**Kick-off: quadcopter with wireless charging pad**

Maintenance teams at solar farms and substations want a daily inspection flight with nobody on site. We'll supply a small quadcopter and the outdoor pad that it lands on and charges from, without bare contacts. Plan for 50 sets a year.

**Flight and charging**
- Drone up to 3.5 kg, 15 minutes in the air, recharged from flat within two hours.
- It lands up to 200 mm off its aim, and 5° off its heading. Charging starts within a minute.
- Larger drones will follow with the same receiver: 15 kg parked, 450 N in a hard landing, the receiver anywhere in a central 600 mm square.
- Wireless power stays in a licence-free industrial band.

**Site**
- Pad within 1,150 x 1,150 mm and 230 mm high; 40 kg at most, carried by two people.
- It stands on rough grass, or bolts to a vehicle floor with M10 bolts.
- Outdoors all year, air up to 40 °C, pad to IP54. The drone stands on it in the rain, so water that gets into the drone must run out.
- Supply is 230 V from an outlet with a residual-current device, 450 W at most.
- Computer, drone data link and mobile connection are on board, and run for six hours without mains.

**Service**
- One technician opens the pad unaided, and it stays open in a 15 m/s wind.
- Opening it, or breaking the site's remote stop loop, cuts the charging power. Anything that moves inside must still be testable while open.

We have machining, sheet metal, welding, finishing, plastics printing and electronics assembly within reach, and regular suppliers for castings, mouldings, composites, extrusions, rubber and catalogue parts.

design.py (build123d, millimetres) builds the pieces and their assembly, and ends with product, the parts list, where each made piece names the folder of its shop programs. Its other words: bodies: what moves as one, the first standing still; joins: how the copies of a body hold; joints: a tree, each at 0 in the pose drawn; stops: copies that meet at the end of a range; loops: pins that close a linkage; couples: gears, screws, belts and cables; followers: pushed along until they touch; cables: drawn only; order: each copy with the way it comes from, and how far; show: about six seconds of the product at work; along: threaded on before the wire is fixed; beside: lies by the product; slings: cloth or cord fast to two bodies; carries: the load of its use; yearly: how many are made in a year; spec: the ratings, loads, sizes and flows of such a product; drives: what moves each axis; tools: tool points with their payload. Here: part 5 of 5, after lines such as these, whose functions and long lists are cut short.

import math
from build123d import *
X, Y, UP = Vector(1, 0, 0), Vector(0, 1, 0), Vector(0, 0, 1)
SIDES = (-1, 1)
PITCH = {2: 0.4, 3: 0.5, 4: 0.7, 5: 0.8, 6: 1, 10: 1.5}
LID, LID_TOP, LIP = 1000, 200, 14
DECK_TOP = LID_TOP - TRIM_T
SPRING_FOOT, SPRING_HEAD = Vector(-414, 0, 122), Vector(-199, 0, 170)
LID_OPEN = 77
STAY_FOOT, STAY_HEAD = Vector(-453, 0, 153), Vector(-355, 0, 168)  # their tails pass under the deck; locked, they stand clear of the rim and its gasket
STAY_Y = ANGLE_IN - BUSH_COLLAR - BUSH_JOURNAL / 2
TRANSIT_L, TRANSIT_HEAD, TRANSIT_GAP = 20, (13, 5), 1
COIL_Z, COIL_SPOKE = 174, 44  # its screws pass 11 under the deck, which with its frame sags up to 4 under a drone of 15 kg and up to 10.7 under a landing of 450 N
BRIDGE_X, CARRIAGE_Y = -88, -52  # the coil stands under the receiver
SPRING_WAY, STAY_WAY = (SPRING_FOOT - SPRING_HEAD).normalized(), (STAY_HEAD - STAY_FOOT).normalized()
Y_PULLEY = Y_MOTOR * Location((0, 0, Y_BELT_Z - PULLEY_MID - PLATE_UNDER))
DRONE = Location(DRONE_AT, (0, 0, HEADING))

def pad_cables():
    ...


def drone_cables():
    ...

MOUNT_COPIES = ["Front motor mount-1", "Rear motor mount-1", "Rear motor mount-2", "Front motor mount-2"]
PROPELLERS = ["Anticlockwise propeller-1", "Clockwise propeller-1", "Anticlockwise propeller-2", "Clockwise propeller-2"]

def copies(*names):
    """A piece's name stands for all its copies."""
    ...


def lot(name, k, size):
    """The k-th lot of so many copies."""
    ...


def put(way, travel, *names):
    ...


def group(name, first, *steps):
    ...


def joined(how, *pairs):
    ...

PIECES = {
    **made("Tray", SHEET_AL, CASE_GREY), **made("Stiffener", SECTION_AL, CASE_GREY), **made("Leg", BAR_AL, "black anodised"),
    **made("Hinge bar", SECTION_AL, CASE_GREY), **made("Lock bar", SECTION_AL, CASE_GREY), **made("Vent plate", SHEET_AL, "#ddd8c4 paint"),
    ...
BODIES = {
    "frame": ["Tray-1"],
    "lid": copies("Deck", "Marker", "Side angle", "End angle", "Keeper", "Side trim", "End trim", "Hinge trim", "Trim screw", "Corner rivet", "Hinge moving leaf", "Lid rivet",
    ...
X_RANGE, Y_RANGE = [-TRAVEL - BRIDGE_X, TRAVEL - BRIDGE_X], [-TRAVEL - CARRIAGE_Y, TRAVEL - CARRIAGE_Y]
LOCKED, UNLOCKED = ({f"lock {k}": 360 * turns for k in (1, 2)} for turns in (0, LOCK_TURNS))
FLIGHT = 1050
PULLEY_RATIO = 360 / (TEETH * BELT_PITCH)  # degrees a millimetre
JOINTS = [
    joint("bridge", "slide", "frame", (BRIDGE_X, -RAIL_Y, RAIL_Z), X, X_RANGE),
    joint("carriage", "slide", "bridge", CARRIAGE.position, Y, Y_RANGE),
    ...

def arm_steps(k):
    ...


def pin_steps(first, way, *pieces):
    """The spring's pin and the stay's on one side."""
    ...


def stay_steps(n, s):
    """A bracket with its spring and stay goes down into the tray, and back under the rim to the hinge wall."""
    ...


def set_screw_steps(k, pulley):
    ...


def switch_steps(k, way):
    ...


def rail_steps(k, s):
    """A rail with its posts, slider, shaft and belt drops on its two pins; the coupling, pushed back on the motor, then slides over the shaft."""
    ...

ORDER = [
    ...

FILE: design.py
    {"put": ["@lid switch"], "path": [[0, 0, 10], [-30, 0, 0], [0, 0, 140]]},
    group("x drive", "Motor bracket", put(-Y, 50, "X motor", "X motor shaft"), put(Y, 30, "X motor screw"), put(-Y, 40, "Coupling-1"), put(Y, 40, "Coupling-2")),
    put(UP, 140, "@x drive"), put(UP, 140, "Bracket nut"), *rail_steps(0, -1), *rail_steps(1, 1), put(-UP, 20, "Post screw"), put(X, 20, "Coupling set screw"),
    group("carriage", "Carriage", put(X, 20, *lot("Carriage insert", 0, 2)), put(-X, 20, "Carriage insert-3")),
    group("coil", "Transmit coil", put(-UP, 20, "Coil socket"), put(-UP, 20, "Coil plug")),
    group("bridge", "Bridge tube", put(-UP, 40, "Carriage slider"), put(UP, 40, "@carriage"), put(UP, 40, "@coil"), put(UP, 50, "Coil screw"),
          put(-Y, 80, "Bridge buffer-1"), put(Y, 80, "Bridge buffer-2"), put(-UP, 30, "Idler plate", "Motor plate"), put(UP, 30, "Bridge sleeve"), put(UP, 20, "Bridge washer"), put(UP, 40, "Bridge screw"),
          put(-UP, 40, "Y motor", "Y motor shaft"), put(UP, 30, "Y motor screw"), put(UP, 30, "Pulley-3"), *set_screw_steps(2, Y_PULLEY),
          put(UP, 20, "Idler spacer"), put(UP, 20, "Idler wheel-3", "Idler hub-3"), put(UP, 40, "Y idler screw"), put(-UP, 20, "Idler nut-3"),
          {"put": ["Y belt-1"], "in_place": "wound"}, put(X, 5, "Belt clamp-3"), put(X, 30, *lot("Belt clamp screw", 2, 2)),
          put(-X, 90, "Chain shelf"), put(UP, 30, "Shelf screw"), {"put": copies("Cable tie"), "in_place": "tied"},
          put(-X, 100, "Y drag chain"), put(-UP, 20, "Chain bolt"), put(UP, 20, "Chain nut-2"), put(-X, 40, "Chain screw"),
          put(-UP, 20, "Chain spacer"), put(-UP, 70, "X drag chain"), put(-UP, 20, "Chain spacer screw")),
    put(UP, 140, "@bridge"), put(UP, 70, "Slider screw"), put(UP, 20, "Chain nut-1"), *switch_steps(1, UP),
    *stay_steps(1, -1), *stay_steps(2, 1), put(-X, 20, *lot("Stay bracket screw", 2, 2)), put(-UP, 20, "Stay bracket washer"), put(-UP, 20, *lot("Stay bracket screw", 0, 4)),
    *[put(X * s, 40, *names) for k, (s, bar) in enumerate(zip(SIDES, ("Hinge bar", "Lock bar"))) for names in ([bar], lot("Bar sleeve", k, 5), lot("Bar screw", k, 5))],
    *[put(Y * s, 30, f"Hinge bar plug-{n}", f"Lock bar plug-{n}") for n, s in enumerate(SIDES, 1)],
    put(UP, 20, "Gasket-1", "Gasket-3"), put(UP, 20, "Gasket-2", "Gasket-4"),
    group("lid frame", "End angle-1", put(-UP, 20, "Keeper"), put(-X, 40, "Side angle"), put(-X, 40, "End angle-2"), put(X, 20, "Earth terminal-3"), put(X, 20, "Lid earth screw")),
    put(UP, 140, "@lid frame"),
    *pin_steps(5, Y, "washer", "screw"), *pin_steps(6, -Y, "washer", "screw"),
    put(UP, 40, "Deck"), put(UP, 20, "Marker"), put(UP, 30, "Side trim"), put(UP, 30, "End trim", "Hinge trim"), put(UP, 30, "Trim screw"),
    put(-Y, 20, *lot("Corner rivet", 0, 2)), put(Y, 20, *lot("Corner rivet", 1, 2)), put(-X, 20, "Hinge fixed leaf", "Hinge moving leaf"), put(-X, 20, "Lid rivet"), put(-X, 20, "Bar rivet"),
    put(-UP, 30, "Lock washer"), put(-UP, 40, "Lock screw"), put(-UP, 20, "Lock grommet"), put(X, 30, "Aerial"), put(-X, 300, "Standby battery", "Standby battery handle"),
    *[step for k in range(4) for step in arm_steps(k)],
    group("receiver", "Receiver post", put(-UP, 20, "Receiver post insert"), put(-UP, 20, "Receiver housing"), put(-UP, 30, "Receiver housing screw"),
          put(-UP, 20, "Receive coil"), put(-UP, 20, "Receiver cover"), put(-UP, 20, "Receiver cover screw")),
    group("charger", "Charger heat sink", put(-UP, 30, "Charger fan frame", "Charger fan rotor"), put(-UP, 30, "Charger fan screw"), put(UP, 20, "Thermal pad"), put(UP, 20, "Charger board"), put(UP, 30, "Charger housing")),
    group("drone", "Bottom plate", put(UP, 40, "Body shell"), put(-UP, 30, "@charger"), put(UP, 60, "Charger screw"), put(-UP, 30, "@receiver"), put(UP, 40, "Receiver post screw"),
          put(UP, 40, "Power board", "Rotor controller", "Flight controller", "Camera"), put(UP, 40, "Power board screw"),
          *[put(-Plane(DRONE).x_dir, 30, f"Pack socket-{n}", f"Pack plug-{n}") for n in (1, 2)],
          *[put(UP, 180, f"@arm {n}") for n in range(1, 5)], put(UP, 30, "Top plate"), put(UP, 60, "Body bolt"), put(-UP, 20, "Body nut"),
          put(UP, 30, "Battery pad", "Satellite receiver"), *[put(UP, 60, f"Battery-{n}", f"Battery end-{n}", f"Balance plug-{n}") for n in (1, 2)],
          {"put": ["Battery strap-1"], "in_place": "wound"}, put(UP, 20, *PROPELLERS), put(UP, 20, *lot("Propeller screw", 0, 8))),
    put(UP, 100, "@drone"),
]


def spin(turns):
    return {"fan": 360 * turns, "inverter fan": 360 * turns, "charger fan": 360 * turns, **{f"rotor {k + 1}": 360 * turns * (-1) ** k for k in range(4)}}


THREAD_LOCKED = [("Pulley set screw", "Pulley", 3, 2), ("Coupling set screw", "Coupling", 2, 2), ("Rotor motor screw", "Rotor motor base", 4, 4),
          ("Propeller screw", "Rotor motor bell", 4, 2), ("Mount bolt", "Leg bracket insert", 8, 1)]  # screw, seat, seats, screws in each
product = {
    "name": "Wireless charging pad with quadcopter",
    "yearly": 50,
    "pieces": PIECES,
    "bodies": BODIES,
    "joins": [
        *joined("weld", ("Stiffener", "Tray"), ("Keeper", "End angle-1"), ("Side angle", "End angle")),  # TIG; the mitres shut, the keepers across their ends only, 25 from the thread
        *joined("press", *[(nut, "Tray") for nut in (*lot("Bar nut", 0, 10), "Standoff", "Unit standoff", "Bracket stud", "Earth stud", "Chain stud", "Pilot pin")],
                ("Intake stud", "Vent plate-1"), ("Fan stud", "Vent plate-2"),  # self-clinching
                *[(f"Bearing outer ring-{n}", f"Drive post-{n}") for n in (1, 2)], ("Hinge bar plug", "Hinge bar"), ("Lock bar plug", "Lock bar")),
        *joined("press", *[(f"Bearing inner ring-{n}", f"Cross shaft-{n}") for n in (1, 2)]),  # a push fit with retaining compound
        *joined("press", ("Carriage insert", "Carriage"), ("Fan insert", "Filter frame-2"), ("Receiver post insert", "Receiver post"),  # knurled, and melted in
                *[(insert, f"Leg bracket-{k + 1}") for k in range(4) for insert in lot("Leg bracket insert", k, 2)]),
        *joined("glue", ("Gasket", "Tray"), ("Cable saddle", "Tray"), ("Marker", "Deck"), ("Battery pad", "Top plate"), ("Satellite receiver", "Top plate"),  # self-adhesive, or on foam tape
                *[(unit, "Body shell") for unit in ("Rotor controller", "Flight controller", "Camera")],
                *[(f"Rail buffer-{n + k}", f"{post} post-{n}") for k, post in ((0, "Drive"), (2, "Idler")) for n in (1, 2)],
                ("Bridge buffer-1", "Idler plate"), ("Bridge buffer-2", "Motor plate"), *[(f"Filter mat-{n}", f"Filter drawer-{n}") for n in (1, 2)]),
        *joined("solder", ("Coil socket", "Transmit coil"), ("Balun", "Inverter board")),
        *joined("snap", ("Lock grommet", "Lock bar")),
        *joined("glue", ("Pack socket", "Body shell"), *[(f"Gasket-{n}", f"Gasket-{n % 4 + 1}") for n in range(1, 5)]),  # epoxy; rubber cement
        # Polyurethane sealant: screws hold these, and it keeps the rain out behind them; it also fills the receiver's cable holes
        *joined("glue", *[(piece, "Tray") for piece in ("Hinge bar", "Lock bar", "Handle", "Vent plate-1", "Vent plate-2", "Drain", "Corner screw")], ("Side angle", "Deck"), ("End angle", "Deck"),
                *[(screw, f"Handle-{k + 1}") for k in range(4) for screw in lot("Handle screw", k, 4)],
                ("Receiver cover", "Receiver housing"), ("Receiver post", "Receiver housing"), ("Receiver cover screw", "Receiver cover")),
        # Thread locker where screws turn or shake; those through the hinge wall take thread sealant
        *joined("glue", *[(f"Stay screw-{n + k}", f"{seat}-{n}") for k, seat in zip((0, 2, 4, 6), ["Stay bracket"] * 2 + ["Side angle"] * 2) for n in (1, 2)],
                *[(f"Stay bracket screw-{n + 4}", f"Stay bracket-{n}") for n in (1, 2)],
                *[(screw, f"{seat}-{k + 1}") for name, seat, seats, size in THREAD_LOCKED for k in range(seats) for screw in lot(name, k, size)]),
        *joined("clamp", *[(clamp, f"Arm-{n}") for n, mount in enumerate(MOUNT_COPIES, 1) for clamp in (f"Arm clamp-{n}", mount)]),
        *joined("tie", ("Cable tie", "Chain shelf")),
        *joined("tie", ("Battery strap", "Battery"), ("Battery strap", "Bottom plate")),  # closed by hook and loop
    ],
    "joints": JOINTS,
    "stops": [{"joint": "bridge", "at": X_RANGE[k], "between": ["Guide slider-1", f"Rail buffer-{2 * k + 1}"]} for k in (0, 1)]
             + [{"joint": "carriage", "at": Y_RANGE[k], "between": ["Carriage slider-1", f"Bridge buffer-{k + 1}"]} for k in (0, 1)]
             + [{"joint": "lid", "at": LID_OPEN, "between": ["Stay bush-7", "Locking stay-1"]}, {"joint": "transit lock", "at": 360 * TRANSIT_GAP / PITCH[4], "between": ["Transit screw-1", "Rail-1"]}]
             + [{"joint": name, "at": angle, "between": [f"Lock screw-{k}", f"Lock grommet-{k}"]} for k, (name, angle) in enumerate(UNLOCKED.items(), 1)],
    "loops": [loop for k, s in enumerate(SIDES, 1) for loop in (
        {"between": [f"spring rod {k}", "frame"], "at": list(SPRING_FOOT + Y * s * STAY_Y), "axis": list(Y)},
        {"between": [f"stay {k}", "lid"], "type": "slot", "at": list(STAY_HEAD + Y * s * STAY_Y), "axis": list(Y), "along": list(STAY_WAY)})],
    "couples": [
        {"follows": "x shaft", "drive": "bridge", "ratio": PULLEY_RATIO, "between": ["Pulley-1", "Belt clamp-1"], "belt": "X belt-1"},
        *[{"follows": f"x idler {n}", "drive": "x shaft", "between": [f"Idler wheel-{n}", f"Pulley-{n}"], "belt": f"X belt-{n}"} for n in (1, 2)],
        {"follows": "y shaft", "drive": "carriage", "ratio": -PULLEY_RATIO, "between": ["Pulley-3", "Belt clamp-3"], "belt": "Y belt-1"},
        {"follows": "y idler", "drive": "y shaft", "between": ["Idler wheel-3", "Pulley-3"], "belt": "Y belt-1"},
    ],
    "followers": [{"joint": name, "between": [f"Switch lever-{k}", cam], "toward": -1}
                  for k, (name, cam) in enumerate((("x home", "Guide slider-1"), ("y home", "Carriage slider-1")), 1)]
                 + [{"joint": "lid switch", "between": ["Lid switch plunger-1", "End angle-1"], "toward": 1}],
    "slings": [["X drag chain-1", "frame", "bridge"], ["Y drag chain-1", "bridge", "carriage"]],  # chains of stiff links that roll over and are never taut
    "drives": [
        {"joint": "bridge", "by": ["X motor-1", "X motor shaft-1"], "rated": 23, "peak": 37, "speed": 100},  # at 1.2 A a motor holds 0.3 N m, 47 N at the belt
        {"joint": "carriage", "by": ["Y motor-1", "Y motor shaft-1"], "rated": 23, "peak": 37, "speed": 100},
        {"joint": "fan", "by": ["Fan frame-1", "Fan rotor-1"], "rated": 0.004, "peak": 0.006, "speed": 18000},
        {"joint": "inverter fan", "by": ["Inverter fan frame-1", "Inverter fan rotor-1"], "rated": 0.0008, "peak": 0.0012, "speed": 36000},
        {"joint": "charger fan", "by": ["Charger fan frame-1", "Charger fan rotor-1"], "rated": 0.0006, "peak": 0.0009, "speed": 36000},
        *[{"joint": f"rotor {n}", "by": [f"Rotor motor base-{n}", f"Rotor motor bell-{n}"], "rated": 0.25, "peak": 0.34, "speed": 42000} for n in range(1, 5)],
    ],
    "tools": [{"on": "Carriage-1", "at": [BRIDGE_X, CARRIAGE_Y, COIL_Z], "payload_kg": 0.2}],
    # Mains 230 V 2 A, from a site's outlet with a residual-current device: gland, filter with fuse, then the 24 V supply and, through the stop relay, the 48 V supply.
    # Earth ends on a stud of its own, on bare metal; a strap from a second stud bonds the lid's frame.
    # 48 V 7.3 A, which the motion board sets from 30 % up: inverter board, 300 W, its isolating transformer, then coaxial cable with its screen on ground
    # through both drag chains, up to 2.4 A at 6.78 MHz in the transmit coil. The coil searches at 30 %; full power waits for the drone's answer over the data link.
    # 24 V 4.5 A: computer (1 A, and both radios by PoE; the standby battery backs it up) and motion board. Each radio has two leads to aerials outside the far wall.
    # Motion board: X and Y motors, 1.2 A a phase, each by a driver and a four-core cable; X and Y home switches; both fans on one plug, 0.15 A; links to computer,
    # inverter (on, current, RF volts, temperature) and the 48 V supply's level input.
    # Stop circuit: remote stop loop and lid switch in series with the coil of the stop relay, whose two poles switch mains only. A relay on the motion board feeds the motor drivers.
    # The hold-to-run button outside the far wall closes that relay alone, through a diode: with the lid open the stage jogs, and the transmitter has no mains.
    # Receive coil, 32 above the transmit coil: 0.47 uH between them gives 48 V, and 52 V after the charger board's rectifier; 4.6 A at 220 W, which leaves 3 W in the coil.
    # It loses 16 W; its fan, 5 V 0.16 A from the power board, keeps the sink 30 K over the air.
    # The power board's controller switches the charger on, turns it down for a flat pack or a hot coil, sink or pack, and ends the charge at 0.6 A or after 90 minutes.
    # Its cell monitor reads and balances both packs by their balance leads, which also bring their thermistors, and holds the charger off by itself on a fault.
    # Drone 14.8 V, 100 A peak: two packs on plugs, power board, four 35 A controllers, three sleeved leads through each arm to its motor; 5 V for flight controller,
    # camera and satellite receiver. Each cable is drawn as one strand, whatever its cores
    "cables": pad_cables() + drone_cables(),
    "order": ORDER,
    "show": [
        {"move": {"drone": FLIGHT, **UNLOCKED, **spin(5)}, "seconds": 1.2},
        {"move": {"lid": 6, **spin(6)}, "seconds": 0.2},
        {"move": {"lid": LID_OPEN, **spin(9)}, "seconds": 0.8},
        {"move": {"bridge": X_RANGE[0], "carriage": Y_RANGE[0], **spin(13)}, "seconds": 0.9},
        {"move": {"bridge": X_RANGE[1] - 100, "carriage": Y_RANGE[1] - 100, **spin(19)}, "seconds": 1.4},
        {"move": {"bridge": 0, "carriage": 0, **spin(23)}, "seconds": 0.9},
        {"move": {"lid": 6, **spin(25)}, "seconds": 0.7},
        {"move": {"lid": 0, **spin(26)}, "seconds": 0.2},
        {"move": {"drone": 0, **LOCKED, **spin(31)}, "seconds": 1.2},
    ],
    "carries": [{"on": ["Deck-1"], "newtons": 150}],
    "beside": ["Standby battery-1", "Standby battery handle-1"],  # a case of its own, on the ground at its cable's end
    "spec": {"size": [None, LID, None], "grams": 37000, "volts": 230, "watts": 450, "ip": 54,  # the mass is an estimate: pad 31 kg, drone 3 kg, standby battery 3 kg
             "loads": [{"on": "Deck-1", "newtons": 450, "way": [0, 0, -1], "at": [0, 0, DECK_TOP]}]},  # a hard landing of 15 kg
}
